**Kick-off: radio-controlled tracked mower with snow blade**

A tool-rental firm wants one machine that earns all year: mowing banks too steep to walk behind in summer, clearing paths in winter. Its customers are untrained, hit stones and kerbs, and hose the machine down afterwards. Depot staff must change wearing parts with hand tools.

We plan 400 a year. Works cost must stay under €4,500, so that the firm can buy at about €7,500. We are a small sheet-metal and welding shop with a lathe and a mill. There is no money for press or moulding tools, and we have two welders.

What it must do:

- Cut at least 500 mm wide, at any height from 30 to 130 mm, set from the handset.
- Work on 45° banks in any direction, and stay put there without power.
- Travel at 2.5 km/h or more.
- Push snow with 1,300 N and clear a path wider than its own tracks.
- Work through a six-hour day away from the mains. Any battery on it is topped up in store by the depots' existing 24 V lead-acid chargers.
- Stop the knives within 5 s when the stop button is pressed or the radio is lost. Knife tips stay under the 96.5 m/s that we take from ISO 5395.
- Work in rain and wet snow.

What it must fit:

- A 1.1 m garden gate, with the snow blade on.
- A trailer bed 1.4 m long, with the snow blade on.
- 220 kg at most, ready to work, for the depots' loading ramps.

Please come back with a layout, the sums behind it, and a plain list of what falls short.

The designer's answer:

**What 45° and a snow bank ask for**

I carry the mass at 183 kg, the sum of the pieces. On a 45° bank its weight pulls downhill with 183 × 9.81 × 0.707 = 1,270 N. The track's cord runs at 105 mm radius on the sprocket, so each side needs 1,270 × 0.105 / 2 = 67 N·m before losses. Pushing 1,300 N needs 68 N·m a side. These two cases size the drives; stones and kerbs size the steel.

**Where the power comes from**

1. *An engine for the knives, electricity for the tracks.* Batteries alone would need roughly 3 kW for six hours. That is 18 kWh, or some 600 kg of lead-acid at 30 Wh/kg. Hydrostatic drives would work, but two pumps and motors strain the cost and hoses leak in rental use. So a 224 cc vertical-shaft engine turns the cutter directly and a 2 kW generator by V-belt. Two 12 V, 24 Ah lead-acid blocks carry the peaks and suit the depots' chargers.
2. *The price of sharing.* The engine gives about 13 N·m × 293 rad/s = 3.8 kW. With the generator flat out, less than 1.8 kW is left for the knives. Long climbs through heavy grass will be slow.

**A cutter that fits between the tracks**

3. *Place.* A 550 mm cutter ahead of the 881 mm body would make 1,431 mm before any snow blade, which is too long for the trailer. It goes between the tracks. The tracks reach 188 mm beyond the cut on each side, so it cannot trim against a wall.
4. *Engine on the deck.* A chassis-mounted engine would need a belt that follows 130 mm of deck travel. On the deck, the shaft drives the cutter hub without a joint. The knives would then also spin while it charges during snow work, so depots must take the cutter bar off for winter hire; two bolts hold it. Whether the engine starts and runs evenly without the bar's mass is to be tested.
5. *Knives.* Two swinging knives of 4 mm wear steel give way to stones. Hardened bushes standing in the 6 mm bar take their pull off the bolts. Tip speed is π × 0.55 × 2,800 / 60 = 81 m/s.
6. *Guarding.* Seven front flaps open inward only. Three rear flaps also open outward, onto a lip that turns the throw down to the ground.

**Raising 43 kg and keeping it level**

7. Four cranks with 130 mm arms carry the deck. A cross tube joins the two front ones, and tie rods work the rear pair. The actuators act at 58 mm radius, with a true lever of 50 to 58 mm. An estimated 43 kg needs 43 × 9.81 × 130 / 58 = 945 N from both together, and about the same over the whole swing, against 2 × 1,500 N. The rear hangers are slotted 3 mm each way, so the front ones alone locate the deck.

**Drives that hold on a bank**

8. *Gearmotor.* A 750 W, 3,000 rpm motor gives 2.4 N·m. Through a 40:1 worm at about 71 % that makes 68 N·m rated, with 110 peak. An in-line unit would reach into the generator's space; the worm unit stands its motor upright. The 4 N·m spring brake holds about 160 N·m at the sprocket against 67.
9. *Outer bearing.* The sprocket sits 157 mm out from the reducer's middle. A self-aligning 2205 bearing just beyond it takes about nine tenths of the track's pull. Slots and a shim under its bracket align it, and it floats endwise because the reducer locates the shaft.
10. *Running gear.* Bought 150 mm rubber tracks run on ductile-iron wheels with sealed 6204 bearings. The end axles slide in slots and are set by M8 rods.

**Carrying the tracks**

11. Each track frame hangs outboard of a 6 mm side plate. With the whole weight on one track, the plate sees 1,795 N × 90 mm over a 449 mm wide bridge: 162,000 / (449 × 6² / 6) = 60 MPa. That leaves a factor of 3.9 for shocks. Rails and cross members are 50 × 30 × 2 tube, and the upper frame is 30 × 30 × 1.5. With covers of 1.5 mm sheet this keeps the mass down, where an all-plate body would not.

**A snow blade on short arms**

12. The mouldboard is 980 mm wide, 27 mm beyond each track, and still passes the gate. Its tube lies only 170 mm from the pivots, to save trailer length.
13. With the edge on the floor, a 1,300 N push acts 168 mm below the pivot and the actuator has an 80 mm lever: 2,730 N, plus about 370 N for the blade's weight. The actuator gives 4,000 N. It has no float or trip spring, which saves cost but sends a kerb strike into the frame. That stays open: the actuator locks up to 6,000 N, at which the tube's wall would see 210 × 6,000 / 4,000 = 315 MPa, beyond its yield. The blade needs a trip spring, or a heavier tube and a frame checked for the strike.

**Wet electrics and a safe stop**

14. The motor controllers are potted, IP67, and stand over windows in their shelf. The control board sits in an IP65 box, and the battery floor has drains.
15. The stop button drops a contactor. That lets a spring apply the engine's flywheel brake, whose own contact also earths the ignition. On loss of radio the board applies the same brake.
16. Leads to the deck hang in slack loops, clipped at each side. The snow blade's actuator has a plug.

**How it is made**

- Plates, deck and covers: laser-cut and folded. This needs no tools made for the job, but every shape must be flat or have straight bends.
- Frame: sawn and drilled tube, welded in jigs. Straight and mitred cuts keep the two welders' time down.
- Wheels and sprockets: sand-cast with 2° draft, then turned. The patterns are cheap beside press or moulding tools.
- Shafts, pins, bushes, hub and pulleys: turned from bar.
- Bearing cups: bored after welding, so that heat cannot spoil the fit.
- The larger steel weldments are powder coated; most small turned steel pieces are zinc plated.
- Bought: engine, generator, gearmotors, actuators, tracks, bearings, batteries, switchgear and radio.

**How it goes together and comes apart**

1. Weld and coat the chassis; fit rivet nuts and bushes.
2. Fit lamps, hood and ridge panel, then gearmotors and shafts.
3. Pass the lift yoke through the side openings and pin it.
4. Build the deck complete, raise it from below and pin it; add lift actuators and tie rods.
5. Fit batteries, switch tray, controllers, door and panels.
6. Fit sprockets, wheels and outer bearings; lever on the tracks and tension them.
7. Fit the snow blade and test.

In service, four screws free the top panel over the batteries. Each knife hangs on one bolt. The belt is tensioned by sliding the generator. Seven bolts let the rubber edge down 12 mm as it wears.

**Check against the brief**

- Cutting width 500 mm: met, 550.
- Cut height 30 to 130 mm: met, 20 to 150 at rest. The running tips rise an estimated 7 mm, which still covers the range.
- 45° in any direction: **missed** straight uphill without the snow blade, where it tips back at an estimated 40°. With it the estimate is 46°, almost no margin. Such banks are taken across or in reverse. Customers will still drive straight up, so the rear idlers must move back; how far follows from weighing, and longer tracks turn harder. Sideways, every heavy unit's centre lies below 449 mm, the half-width over the treads, so it stands. Grip and engine lubrication are to be tested. Few small mower engines are approved beyond 30°, so one approved for 45° must be found.
- Holding without power: to be tested. The brakes are strong enough, but at 45° the tracks need a grip of 1.0. Wet grass seldom gives rubber that, so each machine comes with 128 removable steel studs, one to screw into each tread block. They go 12 mm deep, which ends 5 mm short of the track's cord line.
- 2.5 km/h: met, 2π × 0.105 m × 75 rpm = 3.0 km/h.
- 1,300 N push: **missed** on packed snow, elsewhere to be tested. It needs a track grip of 1,300 / 1,795 = 0.72, and continuous pushing sits at the motors' rating before losses. Packed snow gives rubber under half that grip; besides the studs, ballast within the 220 kg must be tried, though it only lowers the need to 1,300 / 2,158 = 0.60. At the actuator's full 4,000 N, the wall of the snow blade's tube is estimated at 210 MPa against a 235 MPa yield, also to be tested.
- Path wider than the tracks: met, 980 against 926 mm.
- A six-hour day away from the mains: to be tested. Both drives at their rating draw 2 × 37 = 74 A against the generator's 71, so the day's mean load and its fuel must be worked out first.
- 24 V charging: met, through a socket on the left panel.
- Knife stop in 5 s: estimated at 3 s, to be tested.
- Tip speed: met at 2,800 rpm, 81 m/s against 96.5. The engine must be ordered with its governor sealed below 3,350 rpm, where the tips reach the limit.
- Rain, snow and hosing: to be tested. The actuators, generator, lamps, beacon, charging socket, stop button, key switch and start selector are specified without a protection class, and need one.
- 1.1 m gate: met, 980 mm.
- 1.4 m trailer: met, about 1,250 mm with the snow blade raised and its rubber let down.
- 220 kg: met on estimate, to be weighed. The pieces add up to 183 kg; fuel, oil, studs, longer tracks and larger drives must fit in the other 37. The 45° climb needs 67 N·m a side of the 68 rated, with no margin left. Gearmotors and controllers must go up a size, for this and the push. The present reducers stand 5 mm from the rear hangers and 6 mm from the rear cross member, so these must make room.
- Wearing parts with hand tools: met for knives, belt, rubber edge and tracks, and with a depot kit for the wheel bearings and pivot bushes. These are pressed in and would need a press, so each depot gets spare wheels with bearings fitted, and a screw puller for the bushes. The sprockets and their outer bearings sit tight on the shafts, so the kit also holds a jaw puller; the thread in the shaft's end draws new ones on.
- €4,500: not costed. Worm gearmotors, lead-acid batteries, folded sheet and the rigid snow blade serve it; larger drives, longer tracks, studs and the depot kit will add to it. A priced parts list must settle it before release.
- 400 a year with two welders: not shown. The welding hours per machine must be timed on the first jigs.

The model that follows doesn't yet have the idlers moved back with longer tracks, the larger gearmotors and controllers, an engine approved for 45°, a trip spring or heavier tube on the snow blade, protection classes for the electrics named above, or ballast. Studs and depot kit are supplied loose and not drawn. Idlers, engine, gearmotors, snow blade, costing and the tests of grip with studs hold up its release; so does ballast, if the studs alone don't give the push on packed snow.

design.py (build123d, millimetres) builds the pieces and their assembly, and ends with product, the parts list, where each made piece names the folder of its shop programs. Its other words: bodies: what moves as one, the first standing still; joins: how the copies of a body hold; joints: a tree, each at 0 in the pose drawn; stops: copies that meet at the end of a range; loops: pins that close a linkage; couples: gears, screws, belts and cables; cables: drawn only; order: each copy with the way it comes from, and how far; show: about six seconds of the product at work; yearly: how many are made in a year; spec: the ratings, loads, sizes and flows of such a product; drives: what moves each axis. Part 1 of 4:

FILE: design.py
"""Radio-controlled tracked hybrid mower with a snow blade. x points to the rear, y to the machine's right, z up."""

import math
from math import acos, asin, atan2, cos, degrees, hypot, radians, sin, tan

from build123d import *


SIDES = (-1, 1)  # left, right

# Stock
SKIN, SHEET, PAN, PLATE, SEAT_T, BAR, CRANK_T = 1.5, 2, 3, 4, 5, 6, 8
RAIL_W, RAIL_H, RAIL_WALL = 30, 50, 2
POST, POST_WALL = 30, 1.5
TUBE_R = 3
M3_HOLE, M4_HOLE, M5_HOLE, M6_HOLE, M8_HOLE, M10_HOLE = 3.4, 4.5, 5.5, 6.6, 9, 11
RIVET_NUT_HOLE, RIVET_NUT_HEAD = 9, 1.5  # M6
CLINCH_HOLE = 6.4  # M5
WELD_PLAY = 2  # at each face where one weldment enters another

# Chassis
BODY_Y = 298  # outer faces of side plates and upper frame
WALL_T = BAR  # the side plates carry the tracks in bending
WALL_Y = BODY_Y - WALL_T
POST_Y = BODY_Y - POST / 2
FRONT_X, BAY_X, REAR_X = -401, 320, 480  # front face, start of the rear bay, rear face
RAIL_TOP, RAIL_END = 327, 135
RAIL_Z = RAIL_TOP - RAIL_H / 2
FLOOR_Z = 292
SKIRT_Z, SKIRT_X = 125, (-195, 285)  # lower edge of the side plates
THROAT_X = -250  # round end of the opening between rail and blade lug
BRIDGE_X = (-187, 262)
GUSSET_H = 58
KNEE_X, KNEE = 295, 90  # braces each side plate to the rear cross member
DRAIN_D, DRAINS = 12, ((335, 250), (465, 250), (465, 80))  # in the floor, to each side
BEARER_T, BEARER_Y, BEARER_END = 8, 299, -130  # the bar that carries the snow blade's pivot
BUTTON_AT, BUTTON_D, BUTTON_T, BUTTON_SPIGOT = (-43, 166), 40, 1.5, (12, WALL_T - 0.3)  # 2.5 clear of the deck, which its hangers locate

# Upper frame and covers; places on the roof are measured along the slope from the ridge
RIDGE_X, RIDGE_Z = 20, 601
FRONT_PITCH, REAR_PITCH = 13.6, 10.8
FRONT_RUN = (RIDGE_X - FRONT_X) / cos(radians(FRONT_PITCH))
REAR_RUN = (REAR_X - RIDGE_X) / cos(radians(REAR_PITCH))
EAVE_Z = RIDGE_Z - FRONT_RUN * sin(radians(FRONT_PITCH))
TAIL_Z = RIDGE_Z - REAR_RUN * sin(radians(REAR_PITCH))
RIDGE_MITRE, EAVE_MITRE = (FRONT_PITCH + REAR_PITCH) / 2, (90 - FRONT_PITCH) / 2
COVER_Y = BODY_Y - POST - RIVET_NUT_HEAD  # outer faces of the roof panels' flanges
COVER_LIP = 28
HOOD_U, HOOD_H, HOOD_TOP_Y = (-443, -143), 50, 180
HOOD_NOTCH_U, HOOD_NOTCH_Y, HOOD_VENT_U = -261, 174, -348
HOOD_SCREWS = (-370, -192)
RIDGE_U, RIDGE_SCREWS = (-135, 84), (-78, 50)
RIDGE_NOTCH = (-55, 136, 186)  # its rear edge, half widths there and at the front
TOP_U = 312  # the top panel's front edge
TOP_FRONT_SCREW, TOP_REAR_SCREW = (250, 17), (240, 499)  # y and depth in its front flange, y and z in the rear wall
TOP_LUG = (30, 22)
PANEL_FRONT_SCREWS = (-114,)
PANEL_REAR_SCREWS = (12, 114, 245, 373, 458)  # the first stands clear of the ridge's mitre
PANEL_POST_SCREWS, PANEL_SILL_SCREW = (307, 407), 365
PANEL_TIP_U, PANEL_FOOT, PANEL_HEEL = -147, (35, 337), (262, 300)
PANEL_ARCH_Z, PANEL_ARCH_R, PANEL_ARCH_X = 360, 55, 193
CLAWS = (((328, 406), (413, 470), 11), ((347, 378), (417, 427), 10), ((385, 363), (424, 393), 7))  # vents: tip, tip, width
SOCKET_AT, SOCKET_CUT, SOCKET_SCREWS = (276, 457), (28, 20), 40
FRONT_PANEL_X, FRONT_PANEL_TOP = FRONT_X + TUBE_R, 466
LAMP_Y, LAMP_Z, LAMP_CUT, LAMP_STUDS = 185, 405, (97, 47), 116
GROMMET_AT, GROMMET_HOLE = (45, 350), 20  # it passes the blade actuator's plug
DOOR_Y, DOOR_Z, DOOR_LAP = 235, (325, 482), 10
HINGE_Y, HINGE_HOLES, KNUCKLE_R = 140, (20, 17), 2.5
LATCH_AT, LATCH_HOLE, LATCH_CAM = (-10, 450), (16.2, 13.7), 31
CLIP_AT = (423, 482)  # the screw of a cable clip

# Tracks: 150 x 60 x 32
TRACK_Y, TRACK_W, TRACK_LINKS = 388, 150, 32
BELT_T, TREAD_H, CORD = 9, 12, 4  # carcass, tread, and cord line above the inner face
GUIDE_H, GUIDE_Y, FIRST_LINK = 28, 20, 30
TRACK_RIB, TRACK_RIB_PITCH = (2, 40, 0.8), 7  # three fine ribs on the inner face beside each guide lug
IDLER_X, IDLER_D, ROLLER_D = 302, 170, 136
IDLER_Z, ROLLER_Z = BELT_T + TREAD_H + IDLER_D / 2, BELT_T + TREAD_H + ROLLER_D / 2
DRIVE_X, DRIVE_Z = 200, 280
SPROCKET_D, TEETH, TOOTH_H, SPOKES = 202, 11, 8, 5
SPROCKET_HUB, SPROCKET_HUB_D, SPROCKET_GRIP = (-28, 10), 52, (46, 15)
FRAME_W, FRAME_Z, FRAME_END, FRAME_TIP = 84, (70, 146), 314, 350
FRAME_SLOT_W, ROLLER_SLOT, IDLER_SLOT_X, AXLE_SLOT = 30, 140, 188, (240, 329)
LUG_X, LUG_BASE, TENSION_OUT, TENSION_ROD = 205, 46, 17, 140
CLIP_W, CLIP_LEG_X, CLIP_H = 30, 18, 28
RIM_W, RIM_T, WEB_T, HUB_D, HUB_W, DRAFT = 22, 8, 7, 58, 40, 2
WHEEL_BEARING, SHAFT_BEARING = (20, 47, 14), (25, 52, 18)  # 6204 and the self-aligning 2205
WHEEL_SEAT, AXLE_D = WHEEL_BEARING[1] - 0.01, WHEEL_BEARING[0] - 0.01  # K7 and g6
HUB_STOP_D, CIRCLIP_GROOVE = 41, (49.5, 1.85)  # groove for DIN 472 47 x 1.75
AXLE_PLAY = 0.5  # to each cheek of the track frame, which the axle's bolts draw in
AXLE_L, AXLE_COLLAR, SPACER_HOLE, AXLE_LEAD = FRAME_W - 2 * (PLATE + AXLE_PLAY), 27, 20.2, 1.5
SPACER_L = AXLE_L / 2 - WHEEL_BEARING[2]
BRACKET_BASE, BRACKET_R, BRACKET_ARCH = 136, 42, (82, 60)
FOOT_X, FOOT_W, FOOT_BOLTS, FOOT_BOLT_Y = (98, 286), 24, (111, 192, 273), 25
FOOT_SLOT, SHIM_T = 14, SHEET  # slots and a shim, chosen in steps of 0.1, set the cup on the shaft's axis
FOOT_Z = FRAME_Z[1] + SHIM_T
CUP_D, CUP_L, BRACKET_Y = 72, 26, TRACK_Y + FRAME_W / 2 - SEAT_T
BRACKET_HOLE, BRACKET_PLUG = 20, (23, 1, 0.4)  # the way to the shaft's bolt; its plug's head and barb

# Track drives: size 50 worm reducer, pilot 70, four M8 on 85, hollow shaft 25
GEARBOX_FACE_Y, GEARBOX_W, HOLLOW_L = 274, 87, 92
GEARBOX_Y = GEARBOX_FACE_Y - GEARBOX_W / 2
GEARBOX_PILOT, GEARBOX_PCD, WORM_OFFSET, MOTOR_D, MOTOR_Z = 70, 85, 50, 80, (80, 196)
BRAKE_D, BRAKE_H = 87, 36
SPACER_D, SPACER_BORE, SPACER_SPIGOT, SPIGOT_L, PILOT_DEPTH = 104, 40, 50, 3, 3.5
SHAFT_D, SHAFT_COLLAR = 25, 32
SHAFT_SEAT, OUTER_SEAT = SHAFT_D - 0.01, SHAFT_D + 0.01  # g6 in the hollow shaft; k6 under sprocket and bearing, which are drawn on by the end thread
SHAFT_KEY, CRANK_KEY, GENERATOR_KEY = (8, 7, 32), (8, 7, 56), (5, 5, 16)  # DIN 6885 A
KEY_SEAT = {8: (4, 3.3), 5: (3, 2.3)}  # depth in shaft and hub, by the key's width
BEARING_Y = TRACK_Y + SPROCKET_HUB[1]
SHAFT_Y = (GEARBOX_Y - HOLLOW_L / 2 + 1, GEARBOX_Y + HOLLOW_L / 2, TRACK_Y + SPROCKET_HUB[0], BEARING_Y + SHAFT_BEARING[2] - 0.5)  # end, collar, collar, end
RACEWAY_D, CUP_STOP_D, CUP_FLOOR = 46, 46, 4
CUP_BORE = SHAFT_BEARING[1] + 0.01  # H7: the outer ring floats along it, and the reducer locates the shaft
END_WASHER, PULLEY_WASHER = (32, 4), (24, 3)
SHAFT_KEYS_Y = (GEARBOX_Y, TRACK_Y + sum(SPROCKET_HUB) / 2)

# Deck lift
PIVOT_X, PIVOT_Z = (-291, -13), 309  # the rear hangers pass the gearboxes 5 clear
LEAN, SWING = 18, 30  # the cranks lean forward as drawn, and swing this far to each side of upright
PIN_R, CROSS_R = 58, 110
ARM = 130  # the inner cranks' arms to the deck
CROSS_D, CROSS_WALL, CROSS_L = 22, 2, 624
OUTER_Y, INNER_Y = 302.5, 240.5  # the cranks' faces toward the rail
BOSS_D, BOSS_BORE, BUSH_L, BUSH_FLANGE = 24, 18, 17, (24, 1)
BOSS_Y = INNER_Y + WELD_PLAY + BUSH_FLANGE[1]
BOSS_L = OUTER_Y - WELD_PLAY - BUSH_FLANGE[1] - BOSS_Y
PIVOT_D, PIVOT_HEAD, PIVOT_FLATS = 16, (22, 3.5), 19
PIVOT_PIN_L = (OUTER_Y + BAR - INNER_Y, OUTER_Y - WELD_PLAY + 0.5 - INNER_Y)  # front, rear
PIN_HOLE, PIN_TUBE = 8.3, (14, 2.5)
FORK_PIN_L, CRANK_PIN_L = 25, 90  # shoulders of 8: their nuts seat on them and leave the eyes free
ACTUATOR_Y, EYE_W, EYE_PLAY = 278, 16, 0.5
LIFT_EYE, LIFT_LUG_W = (-78, 357), 22
TIE_Y, ROD_END_L, ROD_END_THREAD = INNER_Y - CRANK_T - 1.6 - 6, 36, 14.5
LINK_D, LINK_FLANGE, LINK_HOLE = 16, (28, 3), 16.4  # flanged bushes, bolted tight, on which a plate swings
HANGER_BUSH, BLADE_BUSH = (PLATE + 2 * WELD_PLAY, 8.2), (BEARER_T + 2 * WELD_PLAY, 10.2)  # length and bore

HANGER_SLIDE = 3  # the rear hangers are slotted this far each way, so that only the front ones locate the deck

# Deck; places are measured from the cutter's axis and the deck's top
DECK_X, DECK_Z, DECK_R, DECK_DEPTH = -30, 245, 288, 125
DECK_ENDS, DECK_LIPS = (-362, 367), ((28, 35), (58, 90))  # front and rear: where the lip begins; its depth and angle
POCKET, POCKET_OFFSET = (42, 104, 57), 10  # the room for a gearbox in each rear corner; its place along the corner's skirt
LOOM_CLIP_AT = (155, 155)  # a P-clip to each side holds the leads that come down to the deck
ENGINE_PCD, SHAFT_OPENING = 203, 60
GENERATOR_X, GENERATOR_BOLTS, GENERATOR_SHAFT = 211, (80, 116), 17
GENERATOR_SLIDE, GENERATOR_FOOT, NUT_BAR_W = (-25, 20), (116, 136, 12), 18  # in to fit the belt, out to take up its stretch
FUEL_CAP_AT = (-70, 105)  # under the hood's opening, on the side away from the silencer
PULLEY_Z, PULLEY_W, ENGINE_PULLEY, GENERATOR_PULLEY = -25, 20, 125, 75  # pitch diameters
VEE_W, VEE_H, VEE_PITCH, VEE_DEPTH = 11, 8, 3.3, 12  # ISO 4183 section A: datum width, the belt's height, rim above the datum, groove
VEE_ANGLE = {ENGINE_PULLEY: 38, GENERATOR_PULLEY: 34}  # ISO 4183, by datum diameter
CRANK_END = -75
CUT_D, CUT_Z = 550, -120
BAR_W, KNIFE_W, KNIFE_X, KNIFE_BEVEL = 56, 50, 165, 30
KNIFE_STEP, KNIFE_BEND, KNIFE_EDGE_X = 14, (32, 25, 16), 70  # cranked down below all bolt heads: first bend's place, angle, radius
KNIFE_PLAY, KNIFE_HOLE, BAR_HOLE, KNIFE_WASHER = 0.3, 22.4, 14, (10.5, 25, 4)
KNIFE_FLANGE, KNIFE_JOURNAL, KNIFE_SPIGOT, KNIFE_BORE = (34, 3), (22, PLATE + 2 * KNIFE_PLAY), (BAR_HOLE - 0.2, BAR - 0.5), 10.2
BAR_Z = CUT_Z + KNIFE_STEP + PLATE + KNIFE_PLAY
HUB_TOP, HUB_BARREL, HUB_FLANGE, HUB_SPIGOT, HUB_BOLTS = PULLEY_Z - PULLEY_W / 2, 44, (90, 12), (36, 6.5), 68
GUARD_X, GUARD_Y, GUARD_Z, GUARD_FLANGE = (-73, 285), 72, -44, 27  # outer faces of its ends, and the middle of sides and floor
GUARD_SCREW_X, GUARD_SCREW_Y, GUARD_SPLIT = (-35, 100, 250), 88, 0.3
FLAP_W, FLAP_GAP, FLAP_ROD_D, FLAP_BORE = 80, 1.25, 10, 10.6
FLAP_AT, FLAP_COUNT = ((-351, -18), (359, -25)), (7, 3)  # the flaps swing in 10 clear of the running knives, whose cranked tips rise 7
FLAP_L = DECK_DEPTH + FLAP_AT[0][1]  # the front ones end level with the skirts, below the knives
FLAP_HANG = 6.4  # a free flap hangs so many degrees outward
FLAP_SPAN = (2 * (DECK_R - PAN), FLAP_COUNT[1] * (FLAP_W + FLAP_GAP) + FLAP_GAP)  # between the skirts, and between the chute's cheeks
FLAP_ROD_PLAY = 0.4  # at each end, to enter the coated deck; the rods' screws draw it in
FLAP_ROD_L = [span - 2 * FLAP_ROD_PLAY for span in FLAP_SPAN]
STOP_Z, STOP_TUBE = -45, (16, 2)  # a tube ahead of the front flaps holds them shut against what the knives throw
EAR_X, EAR_KNEE = (377, 411), (-45, -112)  # the rear edge of the chute's cheeks

# Snow blade; places are measured from its pivot, with the push arms level
BLADE_PIVOT, BLADE_RAISED, BLADE_W, BLADE_CORNER = (-431, 168), 20, 980, 25
PUSH_ARM_W, BLADE_TUBE_X = 44, -170
BEARER_SLOT = PUSH_ARM_W + 0.3
MOULDBOARD = ((-242, 158), (-221, 58), (-228, -33), (-252, -102))
RIB_Y = (65, 385, 464)
EDGE_T, EDGE_SPAN, STRIP_W, EDGE_BOLT_UP, EDGE_BOLTS, EDGE_PITCH = 8, (-42, 44), 46, 18, 7, 150
EDGE_SLOT = 12  # the rubber is set down as it wears
BLADE_EYE, BLADE_PIN = (-430, 292), (-134, -18)
BLADE_LUG_LEG = 7  # the lugs' legs end on the tube's corners, where its thin wall is stiff
NOSE_PLATE, NOSE_LUG_FOOT = (100, RAIL_H - 2 * TUBE_R), 40  # they lead the actuator's pull into the cross member's top and bottom walls
BLADE_STROKE, BLADE_DOWN = 46, 40  # the rubber meets the floor at the second, and bends or follows a dip beyond it

# Electrics
BATTERY, BATTERY_X, POLE, POLE_AT = (77, 181, 170), 358.7, (14, 14, 6), (-27, 70)
STRAP_W, STRAP_FOOT, STRAP_SCREW_Y, PAD_T = 30, 28, 201, 4
TRAY_X, TRAY_Y, TRAY_H, TRAY_FOOT, TRAY_SCREWS = 401.5, 246, 174, 30, (421, 190)
TRAY_LOOM_Y = 218  # the heavy leads pass the tray in a grommet beside each battery
BOX_AT, BOX, BOX_WALL, BOX_ENTRY_WALL, BOX_POST, LID_T = (-94, 396), (180, 130, 48), 3, 6, 14, 5  # the sealed box of board and receiver; its posts stand 2 clear of the board
BOARD_DROP, BOARD, BOARD_T, BOARD_CORNER, BOARD_HOLES, BOARD_LIFT = 8, (150, 100), 1.6, 3, (140, 90), 9
BOARD_POST = (0, 28)  # a fifth screw behind the terminals
TERMINALS = {name: ((k - 3) * 19, 43) for k, name in enumerate(("lamps", "left lift", "right lift", "engine", "blade", "beacon", "supply"))}
PLUGS = {name: (68, (1.5 - k) * 17) for k, name in enumerate(("switches", "right drive", "left drive", "receiver"))}
WIRE_H, SIGNAL_H, GLAND_D = BOARD_LIFT + BOARD_T + 4, 35, 12  # the heights of the two rows of glands
GLANDS = {name: (u, WIRE_H) for name, (u, v) in TERMINALS.items()} | {name: (k * 19, SIGNAL_H) for name, k in (("switches", 2.5), ("right drive", 0.5), ("left drive", -0.5), ("aerial", -2.5))}
BREAKER_AT, CONTACTOR_AT, BUS_AT, GEAR_SCREWS = (39, 410), (125, 386), (125, 345), 64
FUSES_AT, GENERATOR_FUSE_AT, POWER_FUSES_AT = (39, 353), (39, 453), (125, 443)
POWER_STUDS = (13, -15), (-16, 15), (0, 15), (16, 15)  # feed, starter, left and right controller
SHELF_X, SHELF_Y, SHELF_Z, SHELF_WINDOW = 140, 165, 440, (90, 84)
LOOM_Y, LOOM_Z, LOOM_HOLE = 110, 384, 40
SADDLES, SADDLE_DROP = (-300, -60, 150), 6  # cable saddles under the beams
LEAD_PLUG_AT, LEAD_PLUG = (-374, 255, 400), (14, 14, 44)
CONTROLLER, CONTROLLER_X, CONTROLLER_Y, CONTROLLER_SCREWS = (110, 100, 42), 212, 80, (80, 114)
TERMINAL_Z, CHARGER_AT = 18, (250, -25)
BEACON_U, BEACON_D, BEACON_STUDS = 45, 76, 50
PANEL_HOLE = 22.3  # 22 mm control devices
STOP_AT, SELECTOR_AT, KEY_AT = (436, 68), (438, 205), (385, 207)
ROCKER_AT, ROCKER_CUT, METER_AT, METER_CUT = (396, 47), (12.9, 19.2), (392, 130), (26, 45.5)

# P-clip, as sold
P_CLIP_D = 14  # diameter of the cable, pipe or hose that it holds
P_CLIP_W = 12  # width of the steel band
P_CLIP_T = 0.8  # thickness of the band
P_CLIP_LINER = 1.5  # thickness of the rubber under the band
P_CLIP_BEND = 1.5  # inner radius of the upper leg's bend
P_CLIP_HOLE = 5.3  # screw hole
P_CLIP_HX = 14.0  # from the bundle's axis to the screw
P_CLIP_END = 20.0  # from the bundle's axis to the legs' end
P_CLIP_RUN = 6.48  # straight rubber on the lower leg
P_CLIP_ARC = 292  # how far the rubber goes round the loop
P_CLIP_WIDE = 14.4  # width over the rubber

ON_TOP = (Align.CENTER, Align.CENTER, Align.MIN)
BELOW = (Align.CENTER, Align.CENTER, Align.MAX)


# ---------------------------------------------------------------- shared geometry


def turned(point, angle, origin=(0, 0)):
    """A point of the x-z plane, turned from x toward z and set off from origin."""
    a = radians(angle)
    return origin[0] + point[0] * cos(a) - point[1] * sin(a), origin[1] + point[0] * sin(a) + point[1] * cos(a)


def headings(rounds):
    """For circles (x, y, r) in anticlockwise order: the direction of the tangent from each to the next."""
    return [degrees(atan2(b[1] - a[1], b[0] - a[0]) + asin((a[2] - b[2]) / hypot(b[0] - a[0], b[1] - a[1]))) for a, b in zip(rounds, rounds[1:] + rounds[:1])]


def wrap(*rounds):
    """The outline of a band laid round circles (x, y, r), anticlockwise; r = 0 is a corner."""
    ways = headings(rounds)
    rim = lambda k, way: turned((0, -rounds[k][2]), way, rounds[k])
    with BuildSketch() as outline:
        with BuildLine():
            for k, way in enumerate(ways):
                if rounds[k][2]:
                    ThreePointArc(rim(k, ways[k - 1]), rim(k, way - (way - ways[k - 1]) % 360 / 2), rim(k, way))
                Line(rim(k, way), rim((k + 1) % len(rounds), way))
        make_face()
    return outline.sketch


def beside(points, by):
    """The polyline that runs parallel to points, on their left."""
    ways = [atan2(b[1] - a[1], b[0] - a[0]) for a, b in zip(points, points[1:])]
    turns = [(a, (b - a + math.pi) % math.tau - math.pi) for a, b in zip(ways[:1] + ways, ways + ways[-1:])]
    return [turned((0, by / cos(turn / 2)), degrees(way + turn / 2), point) for point, (way, turn) in zip(points, turns)]


def folded(points, t, r=None):
    """The section of a sheet whose middle follows points; every inside radius is r, or one thickness."""
    left, right, r = beside(points, t / 2), beside(points, -t / 2), r or t
    with BuildSketch() as section:
        Polygon(*right, *left[::-1], align=None)
        for a, b, c, *corners in zip(points, points[1:], points[2:], left[1:], right[1:]):
            turns_left = (b[0] - a[0]) * (c[1] - b[1]) > (b[1] - a[1]) * (c[0] - b[0])
            for corner, radius in zip(corners, (r, r + t) if turns_left else (r + t, r)):
                fillet(section.vertices().sort_by_distance((*corner, 0))[0], radius)
    return section.sketch


def flange(a, b, t, depth, angle=90):
    """A flange folded down from the edge a-b of a sheet whose top is z = 0 and which lies left of that edge."""
    way = Vector(b[0] - a[0], b[1] - a[1])
    corner = (1.5 * t * tan(radians(angle / 2)), -t / 2)
    section = folded([(-1, -t / 2), corner, turned((depth - t / 2, 0), -angle, corner)], t)
    with BuildPart() as leg:
        extrude(Plane(a, x_dir=(way.Y, -way.X, 0), z_dir=-way) * section, amount=way.length, dir=way.normalized())
    return leg.part


def tube(span, w, h, wall, holes=()):
    """Rectangular tube along X; span is (from, to, bevel, bevel). holes: (x, z, d, the way out of the wall that is drilled)."""
    start, end, *bevels = span
    with BuildPart() as part:
        with BuildSketch(Plane.YZ.offset(start - h)):
            RectangleRounded(w, h, TUBE_R)
            RectangleRounded(w - 2 * wall, h - 2 * wall, TUBE_R - wall, mode=Mode.SUBTRACT)
        extrude(amount=end - start + 2 * h)
        for x, bevel, keep in zip((start, end), bevels, (Keep.TOP, Keep.BOTTOM)):
            split(bisect_by=Plane((x, 0, 0), z_dir=(1, 0, -tan(radians(bevel)))), keep=keep)
        for x, z, d, way in holes:
            with Locations(Plane((x, 0, z), z_dir=way)):
                Cylinder(d / 2, h, align=ON_TOP, mode=Mode.SUBTRACT)
    return part.part


def pipe(d, wall, length):
    with BuildPart() as part:
        Cylinder(d / 2, length, align=ON_TOP)
        Hole(d / 2 - wall)
    return part.part


def rims(part, z):
    """The circular edges of a turned piece at that height, smallest first."""
    return part.edges().filter_by(GeomType.CIRCLE).filter_by_position(Axis.Z, z - 0.01, z + 0.01).sort_by(SortBy.RADIUS)


def tapped(d, depth):
    """The room of a blind tapped hole that goes down from z = 0: thread, run-out and the drill's point."""
    pitch = {6: 1, 10: 1.5}[d]
    core, bottom = (d - pitch) / 2, depth + 3 * pitch
    with BuildPart() as room:
        with BuildSketch(Plane.XZ):
            Polygon((0, 0), (0, -bottom - core * tan(radians(31))), (core, -bottom), (core, -depth), (d / 2, -depth), (d / 2, 0), align=None)
        revolve(axis=Axis.Z)
    return room.part


def keyed_bore(d, key):
    """A bore with its DIN 6885 keyway toward +X."""
    with BuildSketch() as bore:
        Circle(d / 2)
        Rectangle(d / 2 + KEY_SEAT[key[0]][1], key[0], align=(Align.MIN, Align.CENTER))
    return bore.sketch


def double_d(d, flats):
    with BuildSketch() as section:
        Circle(d / 2)
        Rectangle(d, flats, mode=Mode.INTERSECT)
    return section.sketch


def key_seat(d, key, z):
    """The room that a key takes from a shaft along Z, toward +X."""
    with BuildPart() as room:
        with BuildSketch(Plane.YZ.offset(d / 2 - KEY_SEAT[key[0]][0])):
            with Locations((0, z)):
                SlotOverall(key[2], key[0], rotation=90)
        extrude(amount=key[1])
    return room.part


def on_roof(u, down=0):
    """x and z of a place on the roof, u along the slope from the ridge."""
    return turned((u, -down), FRONT_PITCH if u < 0 else -REAR_PITCH, (RIDGE_X, RIDGE_Z))


def crank_point(point, pivot=0, lean=LEAN):
    return turned(point, lean, (PIVOT_X[pivot], PIVOT_Z))


def lift_length(lean):
    return math.dist(LIFT_EYE, crank_point((0, PIN_R), lean=lean))


BLADE_PIN_AT = turned(BLADE_PIN, -BLADE_RAISED, BLADE_PIVOT)
BLADE_LENGTH = math.dist(BLADE_EYE, BLADE_PIN_AT)
LIFT_STROKE = lift_length(SWING) - lift_length(-SWING)
HANGER_EYES = [(x - DECK_X, z - DECK_Z) for x, z in (crank_point((ARM, 0), k) for k in (0, 1))]
PANEL_SCREWS = [*(on_roof(u, POST / 2) for u in PANEL_FRONT_SCREWS + PANEL_REAR_SCREWS), *((REAR_X - POST / 2, z) for z in PANEL_POST_SCREWS), (PANEL_SILL_SCREW, FLOOR_Z + POST / 2)]
GEARBOX_BOLTS = [turned((GEARBOX_PCD / 2, 0), a) for a in (45, 135, 225, 315)]
ENGINE_BOLTS = [turned((ENGINE_PCD / 2, 0), a) for a in (60, 180, 300)]
GENERATOR_HOLES = [(a * GENERATOR_BOLTS[0] / 2, b * GENERATOR_BOLTS[1] / 2) for a in SIDES for b in SIDES]
GUARD_SCREWS = [(x, s * GUARD_SCREW_Y) for x in GUARD_SCREW_X for s in SIDES]
FRONT_STOP = (FLAP_AT[0][0] + FLAP_BORE / 2 - STOP_TUBE[0] / 2, STOP_Z)
DECK_FLAT = DECK_R - 2 * PAN  # where the skirts' bends begin
CHUTE_Y = FLAP_SPAN[1] / 2
CHUTE_X = DECK_FLAT * math.sqrt(2) - CHUTE_Y  # where the corners' skirts end
POCKETS = [Rot(0, 0, s * 45) * Location((DECK_R, s * POCKET_OFFSET, -POCKET[2] - PAN), (180, 0, 0)) for s in SIDES]
EDGE_BOLT_Y = [(k - EDGE_BOLTS // 2) * EDGE_PITCH for k in range(EDGE_BOLTS)]
EDGE_SLOPE = degrees(atan2(MOULDBOARD[3][1] - MOULDBOARD[2][1], MOULDBOARD[3][0] - MOULDBOARD[2][0]))
BOARD_SCREWS = [(a * BOARD_HOLES[0] / 2, b * BOARD_HOLES[1] / 2) for a in SIDES for b in SIDES] + [BOARD_POST]
BOX_SCREWS = [(a * (BOX[0] - BOX_POST) / 2, b * (BOX[1] - BOX_POST) / 2) for a in SIDES for b in SIDES]
GEAR_HOLES = [(y + s * GEAR_SCREWS / 2, z) for y, z in (BREAKER_AT, CONTACTOR_AT, BUS_AT, FUSES_AT, GENERATOR_FUSE_AT, POWER_FUSES_AT) for s in SIDES]
CONTROLLER_HOLES = [(a * CONTROLLER_SCREWS[0] / 2, b * CONTROLLER_SCREWS[1] / 2) for a in SIDES for b in SIDES]
FLOOR_SCREWS = [(x, s * y) for x, y in ((BATTERY_X, STRAP_SCREW_Y), TRAY_SCREWS) for s in SIDES]
HINGE_SCREWS = [[(s * HINGE_Y + e * HINGE_HOLES[1], DOOR_Z[0] + way * HINGE_HOLES[0]) for s in SIDES for e in SIDES] for way in SIDES]  # in the wall, in the door

# Tubes as sawn: from, to, and the bevel of each end
RAIL_SPAN = (FRONT_X + RAIL_W, RAIL_END, 0, 0)
CROSS_SPAN = (-WALL_Y, WALL_Y, 0, 0)
FRONT_POST_SPAN = (0, EAVE_Z - RAIL_TOP - POST / 2 * tan(radians(EAVE_MITRE)), 0, EAVE_MITRE)
FRONT_BEAM_SPAN = (POST / 2 * tan(radians(EAVE_MITRE)) - FRONT_RUN, -POST / 2 * tan(radians(RIDGE_MITRE)), -EAVE_MITRE, RIDGE_MITRE)
REAR_BEAM_SPAN = (POST / 2 * tan(radians(RIDGE_MITRE)), REAR_RUN + POST / 2 * tan(radians(REAR_PITCH)), -RIDGE_MITRE, -REAR_PITCH)
REAR_POST_SPAN = (0, TAIL_Z - FLOOR_Z - POST / cos(radians(REAR_PITCH)) + POST / 2 * tan(radians(REAR_PITCH)), 0, REAR_PITCH)
SILL_SPAN = (BAY_X, REAR_X - POST, 0, 0)
BLADE_TUBE_SPAN = (-RIB_Y[-1] - 6, RIB_Y[-1] + 6, 0, 0)
RAIL_HOLES = [(x, PIVOT_Z - RAIL_Z, BOSS_D + 0.2, (0, s, 0)) for x in PIVOT_X for s in SIDES]
FRONT_BEAM_HOLES = [(u, 0, RIVET_NUT_HOLE, (0, s, 0)) for s, places in zip(SIDES, (HOOD_SCREWS + RIDGE_SCREWS[:1], PANEL_FRONT_SCREWS)) for u in places]
REAR_BEAM_HOLES = [(u, 0, RIVET_NUT_HOLE, (0, s, 0)) for s, places in zip(SIDES, (RIDGE_SCREWS[1:], PANEL_REAR_SCREWS)) for u in places]
REAR_POST_HOLES = [(z - FLOOR_Z, 0, RIVET_NUT_HOLE, (0, 1, 0)) for z in PANEL_POST_SCREWS]
SILL_HOLES = [(PANEL_SILL_SCREW, 0, RIVET_NUT_HOLE, (0, 1, 0))]
PIN_TUBE_L = (ACTUATOR_Y - EYE_W / 2 - EYE_PLAY - INNER_Y, OUTER_Y - ACTUATOR_Y - EYE_W / 2 - EYE_PLAY)  # inner, outer


# ---------------------------------------------------------------- chassis


def make_side_plate():
    under, low = RAIL_TOP - RAIL_H, BLADE_PIVOT[1] - PUSH_ARM_W / 2
    high = low + BEARER_SLOT
    with BuildPart() as plate:
        with BuildSketch():
            with BuildLine():
                Polyline((THROAT_X, under), (FRONT_X, under), (FRONT_X, RAIL_TOP), (BAY_X, RAIL_TOP), (BAY_X, under), (SKIRT_X[1], SKIRT_Z), (SKIRT_X[0], SKIRT_Z), (SKIRT_X[0] - 20, low))
                Polyline((SKIRT_X[0] - 20, low), (BEARER_END, low), (BEARER_END, high), (THROAT_X, high))  # the bearer's slot
                TangentArc((THROAT_X, high), (THROAT_X, under), tangent=(1, 0))
            make_face()
            for d, places in ((BUTTON_SPIGOT[0] + 0.3, [BUTTON_AT]), (BOSS_D + 0.2, [(x, PIVOT_Z) for x in PIVOT_X]), (SPACER_SPIGOT + 0.3, [(DRIVE_X, DRIVE_Z)]), (M8_HOLE, [(DRIVE_X + x, DRIVE_Z + z) for x, z in GEARBOX_BOLTS])):
                with Locations(*places):
                    Circle(d / 2, mode=Mode.SUBTRACT)
        extrude(amount=WALL_T / 2, both=True)
    return plate.part


def make_knee():
    with BuildPart() as knee:
        with BuildSketch():
            Polygon((0, 0), (0, -KNEE), (10, -KNEE), (KNEE, -10), (KNEE, 0), align=None)
        extrude(amount=PLATE / 2, both=True)
    return knee.part


def make_blade_bearer():
    """Its origin is on the blade's pivot."""
    half, end = PUSH_ARM_W / 2, BEARER_END - BLADE_PIVOT[0]
    with BuildPart() as bearer:
        with BuildSketch():
            add(wrap((0, 0, half), (end, -half, 0), (end, half, 0)))
            Circle(LINK_HOLE / 2, mode=Mode.SUBTRACT)
        extrude(amount=BEARER_T / 2, both=True)
    return bearer.part


def make_rail():
    return tube(RAIL_SPAN, RAIL_W, RAIL_H, RAIL_WALL, RAIL_HOLES)


def make_cross_member():
    return tube(CROSS_SPAN, RAIL_W, RAIL_H, RAIL_WALL)


def make_front_post():
    return tube(FRONT_POST_SPAN, POST, POST, POST_WALL)


def make_right_front_beam():
    return tube(FRONT_BEAM_SPAN, POST, POST, POST_WALL, FRONT_BEAM_HOLES)


def make_left_front_beam():
    return mirror(make_right_front_beam(), Plane.XZ)


def make_right_rear_beam():
    return tube(REAR_BEAM_SPAN, POST, POST, POST_WALL, REAR_BEAM_HOLES)


def make_left_rear_beam():
    return mirror(make_right_rear_beam(), Plane.XZ)


def make_right_rear_post():
    return tube(REAR_POST_SPAN, POST, POST, POST_WALL, REAR_POST_HOLES)


def make_left_rear_post():
    return mirror(make_right_rear_post(), Plane.XZ)


def make_sill():
    return tube(SILL_SPAN, POST, POST, POST_WALL, SILL_HOLES)


def make_right_track_frame():
    low, top = FRAME_Z
    side, ear = (FRAME_W - PLATE) / 2, top - 2.5 * PLATE - low
    with BuildPart() as frame:
        extrude(Plane.YZ * folded([(-side, low), (-side, top - PLATE / 2), (side, top - PLATE / 2), (side, low)], PLATE), amount=FRAME_END, both=True)
        with BuildSketch(*(Plane.XZ.offset(s * side) for s in SIDES)):  # round-ended cheeks
            with Locations((0, low + ear / 2)):
                SlotOverall(2 * FRAME_TIP, ear)
        extrude(amount=PLATE / 2, both=True)
        with BuildSketch(Plane.XZ):
            with Locations(*((s * sum(AXLE_SLOT) / 2, IDLER_Z) for s in SIDES)):
                SlotOverall(AXLE_SLOT[1] - AXLE_SLOT[0], M10_HOLE)
            with Locations((0, ROLLER_Z)):
                Circle(M10_HOLE / 2)
        extrude(amount=FRAME_W, both=True, mode=Mode.SUBTRACT)
        with BuildSketch(Plane.XY.offset(top)):  # the wheels stand through the top
            SlotOverall(ROLLER_SLOT, FRAME_SLOT_W)
            with Locations(*((s * FRAME_END, 0) for s in SIDES)):
                SlotOverall(2 * (FRAME_END - IDLER_SLOT_X), FRAME_SLOT_W)
            with Locations(*((x, FOOT_BOLT_Y) for x in FOOT_BOLTS)):
                Circle(M8_HOLE / 2)  # for the sprocket bracket
        extrude(amount=-PLATE, mode=Mode.SUBTRACT)
    return frame.part


def make_left_track_frame():
    return mirror(make_right_track_frame(), Plane.XZ)


def make_bridge():
    with BuildPart() as bridge:  # from the side plate to the track frame's bend
        Box(BRIDGE_X[1] - BRIDGE_X[0], TRACK_Y - FRAME_W / 2 - BODY_Y + 1, PLATE, align=(Align.MIN, Align.CENTER, Align.MAX))
    return bridge.part


def gusset(notch=0):
    reach = TRACK_Y - FRAME_W / 2 - BODY_Y - 4
    with BuildPart() as part:
        with BuildSketch():
            Polygon((0, 0), (reach, 0), (reach, 6), (6, GUSSET_H), (0, GUSSET_H), align=None)
            if notch:
                Rectangle(notch, BEARER_SLOT, align=(Align.MIN, Align.MIN), mode=Mode.SUBTRACT)
        extrude(amount=PLATE / 2, both=True)
    return part.part


def make_front_gusset():
    return gusset(BEARER_Y + BEARER_T / 2 - BODY_Y)


def make_rear_gusset():
    return gusset()


def make_tension_lug():
    with BuildPart() as lug:
        with BuildSketch():
            add(wrap((0, -LUG_BASE / 2, 0), (TENSION_OUT, 0, 11), (0, LUG_BASE / 2, 0)))
            with Locations((TENSION_OUT, 0)):
                Circle(M8_HOLE / 2, mode=Mode.SUBTRACT)
        extrude(amount=BAR / 2, both=True)
    return lug.part


def make_tension_clip():
    leg = CLIP_LEG_X + PAN / 2
    with BuildPart() as clip:
        extrude(Plane.XZ * folded([(-CLIP_W / 2, PAN / 2), (leg, PAN / 2), (leg, CLIP_H)], PAN), amount=CLIP_W / 2, both=True)
        Cylinder(M10_HOLE / 2, 2 * PAN, mode=Mode.SUBTRACT)
        with Locations(Plane.YZ.offset(leg) * Pos(0, TENSION_OUT)):
            Cylinder(8.2 / 2, PAN, mode=Mode.SUBTRACT)  # the rod is plug welded here
    return clip.part


def eye_lug(height, start, end):
    """A lug for an actuator's eye, with its pin at the origin and its foot, from start to end, toward -Y."""
    with BuildPart() as lug:
        with BuildSketch():
            add(wrap((start, -height, 0), (end, -height, 0), (0, 0, LIFT_LUG_W / 2)))
            Circle(PIN_HOLE / 2, mode=Mode.SUBTRACT)
        extrude(amount=PLATE / 2, both=True)
    return lug.part


def make_lift_lug():
    return eye_lug(LIFT_EYE[1] - RAIL_TOP, -LIFT_LUG_W / 2, LIFT_LUG_W / 2)


def make_nose_lug():
    return eye_lug(FRONT_X - BAR - BLADE_EYE[0], *(RAIL_Z - BLADE_EYE[1] + s * NOSE_LUG_FOOT / 2 for s in SIDES))


def make_nose_plate():
    with BuildPart() as plate:  # welded all round, its long edges on the cross member's corners
        with BuildSketch():
            RectangleRounded(*NOSE_PLATE, 8)
        extrude(amount=BAR)
    return plate.part


def make_pivot_boss():
    with BuildPart() as boss:
        Cylinder(BOSS_D / 2, BOSS_L, align=ON_TOP)
        Hole(BOSS_BORE / 2)
        chamfer(boss.edges().filter_by(GeomType.CIRCLE), 0.5)
    return boss.part


def make_guide_button():
    with BuildPart() as button:  # keeps the deck off the side plate
        Cylinder(BUTTON_D / 2, BUTTON_T, align=ON_TOP)
        chamfer(rims(button, BUTTON_T), BUTTON_T - 1)
        Cylinder(BUTTON_SPIGOT[0] / 2, BUTTON_SPIGOT[1], align=BELOW)
        Hole(8 / 2)  # M8
    return button.part


def make_front_panel():
    half, height = BODY_Y - POST, FRONT_PANEL_TOP - RAIL_TOP
    with BuildPart() as panel:
        with BuildSketch():
            with Locations((0, RAIL_TOP + height / 2)):
                Rectangle(2 * half, height)
            with Locations(*((s * LAMP_Y, LAMP_Z) for s in SIDES)):
                RectangleRounded(*LAMP_CUT, 3, mode=Mode.SUBTRACT)
                with GridLocations(LAMP_STUDS, 0, 2, 1):
                    Circle(M5_HOLE / 2, mode=Mode.SUBTRACT)
            with Locations((0, LAMP_Z + 5)):
                with GridLocations(0, 16, 1, 5):
                    SlotOverall(190, 8, mode=Mode.SUBTRACT)  # cooling air
            with Locations(GROMMET_AT):
                Circle(GROMMET_HOLE / 2, mode=Mode.SUBTRACT)
        extrude(amount=SHEET)
    return panel.part


def make_floor():
    with BuildPart() as floor:
        with BuildSketch():
            with Locations((BAY_X, 0)):
                Rectangle(REAR_X - BAY_X, 2 * POST_Y, align=(Align.MIN, Align.CENTER))
            with Locations(*FLOOR_SCREWS):
                Circle(M6_HOLE / 2, mode=Mode.SUBTRACT)
            with Locations(*((x, s * y) for x, y in DRAINS for s in SIDES)):
                Circle(DRAIN_D / 2, mode=Mode.SUBTRACT)
        extrude(amount=-SHEET)
    return floor.part


def make_shelf():
    web = BAY_X - RAIL_W - PAN / 2
    with BuildPart() as shelf:
        extrude(Plane.XZ * folded([(SHELF_X, SHELF_Z - PAN / 2), (web, SHELF_Z - PAN / 2), (web, RAIL_Z)], PAN), amount=SHELF_Y, both=True)
        with BuildSketch(Plane.XY.offset(SHELF_Z)):
            with Locations(*((CONTROLLER_X, s * CONTROLLER_Y) for s in SIDES)):
                RectangleRounded(*SHELF_WINDOW, 10)  # no water stands under the controllers
                with Locations(*CONTROLLER_HOLES):
                    Circle(CLINCH_HOLE / 2)
        extrude(amount=-PAN, mode=Mode.SUBTRACT)
        with BuildSketch(Plane.YZ.offset(web)):  # the leads to engine and generator pass here
            with Locations(*((s * LOOM_Y, LOOM_Z) for s in SIDES)):
                Circle(LOOM_HOLE / 2)
        extrude(amount=PAN, both=True, mode=Mode.SUBTRACT)
    return shelf.part


def make_rear_wall():
    with BuildPart() as wall:
        with BuildSketch():
            with Locations((0, FLOOR_Z - SHEET)):
                Rectangle(2 * BODY_Y, TAIL_Z - FLOOR_Z + SHEET, align=(Align.CENTER, Align.MIN))
            with Locations((0, sum(DOOR_Z) / 2)):
                RectangleRounded(2 * (DOOR_Y - DOOR_LAP), DOOR_Z[1] - DOOR_Z[0] - 2 * DOOR_LAP, 8, mode=Mode.SUBTRACT)
            with Locations(*HINGE_SCREWS[0]):
                Circle(M5_HOLE / 2, mode=Mode.SUBTRACT)
            with Locations(*((s * TOP_REAR_SCREW[0], TOP_REAR_SCREW[1]) for s in SIDES)):
                Circle(M6_HOLE / 2, mode=Mode.SUBTRACT)
        extrude(amount=SHEET)
    return wall.part


def make_door():
    with BuildPart() as door:
        with BuildSketch():
            with Locations((0, sum(DOOR_Z) / 2)):
                RectangleRounded(2 * DOOR_Y, DOOR_Z[1] - DOOR_Z[0] - 2 * KNUCKLE_R - 1, 6)
            with Locations(*HINGE_SCREWS[1]):
                Circle(M5_HOLE / 2, mode=Mode.SUBTRACT)
            with Locations(LATCH_AT):
                add(double_d(*LATCH_HOLE), rotation=90, mode=Mode.SUBTRACT)
        extrude(amount=SHEET)
    return door.part


# ---------------------------------------------------------------- covers


def hood_section():
    half = [(COVER_Y - SKIN / 2, -COVER_LIP), (COVER_Y - SKIN / 2, -1), (HOOD_TOP_Y, HOOD_H - SKIN / 2)]
    return half + [(-y, n) for y, n in half[::-1]]


def drill_flanges(places, plane=Plane.XZ):
    """The screw holes through both flanges of a roof panel."""
    with BuildPart() as holes:
        with BuildSketch(plane):
            with Locations(*places):
                Circle(M6_HOLE / 2)
        extrude(amount=BODY_Y, both=True)
    return holes.part


def make_hood():
    front, rear = HOOD_U
    with BuildPart() as hood:
        extrude(Plane.YZ.offset(front) * folded(hood_section(), SKIN), amount=rear - front, dir=(1, 0, 0))
        with BuildSketch(Plane.XY.offset(HOOD_H)):
            with BuildLine():  # the opening over the engine
                ThreePointArc((rear, -HOOD_NOTCH_Y), (HOOD_NOTCH_U, 0), (rear, HOOD_NOTCH_Y))
                Line((rear, HOOD_NOTCH_Y), (rear, -HOOD_NOTCH_Y))
            make_face()
            with Locations((HOOD_VENT_U, 0)):  # a small chevron vent
                Polygon((14, -34), (14, -18), (0, 0), (14, 18), (14, 34), (-16, 8), (-16, -8), align=None)
                with Locations((17, 0)):
                    RegularPolygon(8, 4)
        extrude(amount=-SKIN, mode=Mode.SUBTRACT)
        add(drill_flanges([(u, -POST / 2) for u in HOOD_SCREWS]), mode=Mode.SUBTRACT)
    return hood.part


def make_hood_nose():
    with BuildPart() as nose:
        with BuildSketch():
            Polygon(*hood_section(), align=None)
        extrude(amount=-SKIN)
    return nose.part


def make_ridge_panel():
    """Its origin is on the ridge."""
    half, (front, rear), gap = COVER_Y - 2 * SKIN, RIDGE_U, 9
    slopes = Rot(0, -FRONT_PITCH, 0), Rot(0, REAR_PITCH, 0)
    line = beside([turned((front, 0), FRONT_PITCH), (0, 0), turned((rear, 0), -REAR_PITCH)], -SKIN / 2)
    with BuildPart() as panel:
        extrude(Plane.XZ * folded(line, SKIN), amount=half, both=True)
        for slope, (a, b) in zip(slopes, ((front, -gap), (gap, rear))):
            add(slope * flange((a, -half), (b, -half), SKIN, COVER_LIP))
            add(slope * flange((b, half), (a, half), SKIN, COVER_LIP))
        with BuildSketch(Plane(slopes[0])):  # the opening over the engine
            u, narrow, wide = RIDGE_NOTCH
            Polygon((front, -wide), (u, -narrow), (u, narrow), (front, wide), align=None)
        extrude(amount=SKIN, both=True, mode=Mode.SUBTRACT)
        with BuildSketch(Plane(slopes[1])):  # the beacon's cable and studs
            with Locations((BEACON_U, 0)):
                Circle(6)
                with GridLocations(0, BEACON_STUDS, 1, 2):
                    Circle(M5_HOLE / 2)
        extrude(amount=SKIN, both=True, mode=Mode.SUBTRACT)
        add(drill_flanges([turned((u, -POST / 2), a) for u, a in zip(RIDGE_SCREWS, (FRONT_PITCH, -REAR_PITCH))]), mode=Mode.SUBTRACT)
    return panel.part


def make_top_lug():
    """Its origin is on its thread, and it is welded on at +X."""
    with BuildPart() as lug:
        with BuildSketch():
            with Locations((BODY_Y - POST - TOP_FRONT_SCREW[0], 0)):
                Rectangle(*TOP_LUG, align=(Align.MAX, Align.CENTER))
            Circle(6 / 2, mode=Mode.SUBTRACT)  # M6
        extrude(amount=PLATE / 2, both=True)
    return lug.part


TOP_BACK = Plane(Location((RIDGE_X, 0, RIDGE_Z), (0, REAR_PITCH, 0)).inverse() * Plane.YZ.offset(REAR_X - RIVET_NUT_HEAD).location)  # the top panel's upright rear face


def make_top_panel():
    """It is screwed from outside at front and rear, and lifts off over the batteries."""
    half, front, gap, back = COVER_Y - 2 * SKIN, TOP_U + 2 * SKIN, 1, 90 - REAR_PITCH
    rear = (REAR_X - RIVET_NUT_HEAD - RIDGE_X) / cos(radians(REAR_PITCH)) - 2 * SKIN * tan(radians(back / 2))
    sides = front + 10  # they begin behind the lugs
    with BuildPart() as panel:
        with BuildSketch():
            with Locations((front, 0)):
                Rectangle(rear - front, 2 * half, align=(Align.MIN, Align.CENTER))
            with Locations(STOP_AT, SELECTOR_AT, KEY_AT):
                Circle(PANEL_HOLE / 2, mode=Mode.SUBTRACT)
            for place, cut in ((ROCKER_AT, ROCKER_CUT), (METER_AT, METER_CUT)):
                with Locations(place):
                    Rectangle(*cut, mode=Mode.SUBTRACT)
        extrude(amount=-SKIN)
        for a, b, angle in (((sides, -half), (rear - gap, -half), 90), ((rear, gap - half), (rear, half - gap), back), ((rear - gap, half), (sides, half), 90), ((front, half - gap), (front, gap - half), 90)):
            add(flange(a, b, SKIN, COVER_LIP, angle))
        for plane, (y, z), d in ((Plane.YZ.offset(TOP_U), (TOP_FRONT_SCREW[0], -TOP_FRONT_SCREW[1]), M6_HOLE), (TOP_BACK, TOP_REAR_SCREW, RIVET_NUT_HOLE)):
            with BuildSketch(plane):
                with Locations((-y, z), (y, z)):
                    Circle(d / 2)
            extrude(amount=2 * SKIN, both=True, mode=Mode.SUBTRACT)
    return panel.part

def side_panel(clip):
    with BuildPart() as panel:
        with BuildSketch() as flat:
            Polygon(on_roof(PANEL_TIP_U, 5), PANEL_FOOT, (PANEL_HEEL[0], PANEL_FOOT[1]), (PANEL_HEEL[1], FLOOR_Z - SHEET), (REAR_X, FLOOR_Z - SHEET), (REAR_X + SHEET, TAIL_Z - 1), (RIDGE_X, RIDGE_Z - 1), align=None)
            with Locations((PANEL_ARCH_X, PANEL_ARCH_Z)):  # the arch over the sprocket
                Circle(PANEL_ARCH_R, mode=Mode.SUBTRACT)
                Rectangle(2 * PANEL_ARCH_R, PANEL_ARCH_R, align=(Align.CENTER, Align.MAX), mode=Mode.SUBTRACT)
            fillet([v for v in flat.vertices() if abs(v.Y - PANEL_ARCH_Z) > 1], 2)
            for a, b, w in CLAWS:
                length = math.dist(a, b)
                with Locations(Location(a, degrees(atan2(b[1] - a[1], b[0] - a[0])))):
                    jags = (0, 0), (0.42, -0.4), (0.38, -0.1), (0.7, -0.55), (0.66, -0.2), (1, 0), (0.6, 0.45), (0.63, 0.2), (0.3, 0.5), (0.33, 0.2)
                    Polygon(*((u * length, v * w) for u, v in jags), align=None, mode=Mode.SUBTRACT)
            with Locations(SOCKET_AT):
                RectangleRounded(*SOCKET_CUT, 3, mode=Mode.SUBTRACT)
                with GridLocations(SOCKET_SCREWS, 0, 2, 1):
                    Circle(M3_HOLE / 2, mode=Mode.SUBTRACT)
            with Locations(*PANEL_SCREWS):
                Circle(7 / 2, mode=Mode.SUBTRACT)
            if clip:
                with Locations(CLIP_AT):
                    Circle(M4_HOLE / 2, mode=Mode.SUBTRACT)
        extrude(amount=SKIN / 2, both=True)
    return panel.part


def make_left_side_panel():
    return side_panel(clip=True)


def make_right_side_panel():
    return side_panel(clip=False)


# ---------------------------------------------------------------- running gear


def track_wheels(over):
    """Front idler, rear idler and sprocket, as circles that lie this far outside the track's inner face."""
    return (-IDLER_X, IDLER_Z, IDLER_D / 2 + over), (IDLER_X, IDLER_Z, IDLER_D / 2 + over), (DRIVE_X, DRIVE_Z, SPROCKET_D / 2 + over)


def track_spot(link):
    """x, z and heading of the track's inner face at a link, counted from the front of the lower run."""
    wheels = track_wheels(CORD)
    ways = headings(wheels)
    runs = [(a, b, way, math.sqrt(math.dist(a[:2], b[:2]) ** 2 - (a[2] - b[2]) ** 2), radians((after - way) % 360) * b[2]) for a, b, way, after in zip(wheels, wheels[1:] + wheels[:1], ways, ways[1:] + ways[:1])]
    loop = sum(run[3] + run[4] for run in runs)
    s = (FIRST_LINK + link * loop / TRACK_LINKS) % loop
    for a, b, way, straight, arc in runs:
        if s <= straight:
            return *turned((s, CORD - a[2]), way, a), way
        if s <= straight + arc:
            way += degrees((s - straight) / b[2])
            return *turned((0, CORD - b[2]), way, b), way
        s -= straight + arc


TOOTH_ANGLE = next(way - 90 for x, z, way in (track_spot(k + 0.5) for k in range(TRACK_LINKS)) if abs(hypot(x - DRIVE_X, z - DRIVE_Z) - SPROCKET_D / 2) < 0.01)


def make_track():
    half = (0, 17), (8, 13), (11, 18), (4, 26), (4, 43), (16, 53), (13, 61), (0, 55)  # one side of a bone-shaped tread block
    top = [*half, *((-x, y) for x, y in half[-2:0:-1])]
    foot = beside([top[-1], *top, top[0]], -7)[1:-1]
    with BuildPart() as link:  # z = 0 is the inner face, the tread is below
        for s in SIDES:
            loft([Face(Wire.make_polygon([(s * x, s * y, z) for x, y in ring])) for ring, z in ((foot, 4 - BELT_T), (top, -BELT_T - TREAD_H))], ruled=True)
            with BuildSketch(Plane.XY.offset(-2)):  # guide lugs
                with Locations((0, s * (GUIDE_Y + 1))):
                    Rectangle(26, 16)
            with BuildSketch(Plane.XY.offset(GUIDE_H)):
                with Locations((0, s * GUIDE_Y)):
                    Rectangle(8, 7)
            loft()
            with Locations((0, s * (TRACK_W / 2 - 2 - TRACK_RIB[1] / 2), -1)):
                with GridLocations(TRACK_RIB_PITCH, 0, 3, 1):
                    Box(*TRACK_RIB[:2], TRACK_RIB[2] + 1, align=ON_TOP)
    spot = lambda k: Location((track_spot(k)[0], 0, track_spot(k)[1]), (0, -track_spot(k)[2], 0))
    with BuildPart() as track:
        extrude(Plane.XZ * wrap(*track_wheels(BELT_T)), amount=TRACK_W / 2, both=True)
        extrude(Plane.XZ * wrap(*track_wheels(BELT_T + 3)), amount=RIM_W / 2 + 5, both=True)  # thicker over the sprocket's pockets
        extrude(Plane.XZ * wrap(*track_wheels(0)), amount=TRACK_W, both=True, mode=Mode.SUBTRACT)
        with Locations(*(spot(k) for k in range(TRACK_LINKS))):
            add(link.part)
        with Locations(*(spot(k + 0.5) for k in range(TRACK_LINKS))):
            Box(26, RIM_W - 6, 2 * TOOTH_H + 1, mode=Mode.SUBTRACT)
    return track.part


def cast_wheel(d, rim_w, hub_d, hub):
    """The section of a sand-cast wheel, parted at its web: hub, web and rim with draft."""
    lean, r, web = tan(radians(DRAFT)), d / 2, WEB_T / 2
    half = lambda s, end: [(0, end), (hub_d / 2 - lean * (abs(end) - web), end), (hub_d / 2, s * web), (r - RIM_T, s * web), (r - RIM_T + 0.5, s * rim_w / 2), (r - lean * rim_w / 2, s * rim_w / 2)]
    with BuildSketch() as section:
        Polygon(*half(-1, hub[0]), (r, 0), *half(1, hub[1])[::-1], align=None)
        fillet([v for v in section.vertices() if abs(abs(v.Y) - web) < 0.01], 3)
        fillet([v for v in section.vertices() if abs(abs(v.Y) - rim_w / 2) < 0.01], 1.5)
    return section.sketch


def wheel(d):
    width = WHEEL_BEARING[2]
    with BuildPart() as part:
        revolve(Plane.XZ * cast_wheel(d, RIM_W, HUB_D, (-HUB_W / 2, HUB_W / 2)), Axis.Z)
        Hole(HUB_STOP_D / 2)
        with Locations((0, 0, -width)):
            Cylinder(WHEEL_SEAT / 2, HUB_W, align=ON_TOP, mode=Mode.SUBTRACT)  # seat of both bearings
        with Locations((0, 0, width)):
            Cylinder(CIRCLIP_GROOVE[0] / 2, CIRCLIP_GROOVE[1], align=ON_TOP, mode=Mode.SUBTRACT)
        chamfer(rims(part, HUB_W / 2)[0], 0.8)
    return part.part


def make_idler():
    return wheel(IDLER_D)


def make_roller():
    return wheel(ROLLER_D)


def sprocket_casting(hub):
    r, rim_w = SPROCKET_D / 2, RIM_W - 4
    with BuildSketch() as windows:
        Circle(r - RIM_T - 4)
        Circle(SPROCKET_HUB_D / 2 + 9, mode=Mode.SUBTRACT)
        with PolarLocations(r / 2, SPOKES):
            Rectangle(r, 20, mode=Mode.SUBTRACT)
        fillet(windows.vertices(), 7)
    with BuildSketch() as teeth:
        with PolarLocations(r + TOOTH_H, TEETH):
            Polygon((0, -5), (0, 5), (-TOOTH_H - 3, 11), (-TOOTH_H - 3, -11), align=None)
    with BuildPart() as casting:
        revolve(Plane.XZ * cast_wheel(SPROCKET_D, rim_w, SPROCKET_HUB_D, hub), Axis.Z)
        extrude(windows.sketch, amount=WEB_T, both=True, taper=-DRAFT, mode=Mode.SUBTRACT)
        extrude(teeth.sketch, amount=rim_w / 2 - 2, both=True, taper=DRAFT)
    return casting.part


def make_sprocket():
    inner, outer = SPROCKET_HUB
    with BuildPart() as sprocket:
        add(sprocket_casting(SPROCKET_HUB))
        for d, z, length in ((SPROCKET_GRIP[0], inner, SPROCKET_GRIP[1]), (SHAFT_COLLAR, outer - 1, 1)):  # turned: a true grip, and a boss for the bearing's inner ring
            with BuildSketch(Plane.XY.offset(z)):
                Circle(SPROCKET_HUB_D / 2 + 1)
                Circle(d / 2, mode=Mode.SUBTRACT)
            extrude(amount=length, mode=Mode.SUBTRACT)
        Hole(SHAFT_D / 2)
        chamfer([rims(sprocket, z)[0] for z in SPROCKET_HUB], 0.6)
        extrude(keyed_bore(SHAFT_D, SHAFT_KEY), amount=-inner, both=True, mode=Mode.SUBTRACT)
    return sprocket.part


def make_axle():
    with BuildPart() as axle:
        with Locations((0, 0, -AXLE_L / 2)):
            Cylinder(AXLE_COLLAR / 2, AXLE_L / 2 - WHEEL_BEARING[2], align=ON_TOP)
            Cylinder(AXLE_D / 2, AXLE_L - 0.5, align=ON_TOP)  # short, so that the bolt clamps the spacer
        chamfer(rims(axle, -AXLE_L / 2), AXLE_LEAD)
        chamfer(rims(axle, AXLE_L / 2 - 0.5), 0.8)
        with Locations(Pos(0, 0, AXLE_L / 2 - 0.5), Location((0, 0, -AXLE_L / 2), (180, 0, 0))):
            add(tapped(10, 25), mode=Mode.SUBTRACT)
    return axle.part


def make_axle_spacer():
    with BuildPart() as spacer:
        Cylinder(AXLE_COLLAR / 2, SPACER_L, align=ON_TOP)
        Hole(SPACER_HOLE / 2)
        chamfer([*rims(spacer, 0), rims(spacer, SPACER_L)[0]], 0.5)
        chamfer(rims(spacer, SPACER_L)[-1], AXLE_LEAD)
    return spacer.part


def make_drive_shaft():
    """z is the distance from the machine's middle."""
    a, b, c, d = SHAFT_Y
    with BuildPart() as shaft:
        for start, end, size in ((a, b, SHAFT_SEAT), (b, c, SHAFT_COLLAR), (c, d, OUTER_SEAT)):
            with Locations((0, 0, start)):
                Cylinder(size / 2, end - start, align=ON_TOP)
        chamfer([*rims(shaft, a), *rims(shaft, d)], 0.8)
        with Locations(Pos(0, 0, d), Location((0, 0, a), (180, 0, 0))):
            add(tapped(10, 21), mode=Mode.SUBTRACT)
        for z in SHAFT_KEYS_Y:
            add(key_seat(SHAFT_D, SHAFT_KEY, z), mode=Mode.SUBTRACT)
    return shaft.part


def make_gearbox_spacer():
    length = WALL_Y - GEARBOX_FACE_Y
    with BuildPart() as spacer:
        Cylinder(SPACER_D / 2, length, align=ON_TOP)
        Cylinder(SPACER_SPIGOT / 2, length + SPIGOT_L, align=ON_TOP)
        Hole(SPACER_BORE / 2)
        Cylinder(GEARBOX_PILOT / 2 + 0.05, PILOT_DEPTH, align=ON_TOP, mode=Mode.SUBTRACT)
        chamfer([*rims(spacer, 0), rims(spacer, length + SPIGOT_L)[-1]], 0.5)
        with Locations(*GEARBOX_BOLTS):
            Hole(M8_HOLE / 2)
    return spacer.part
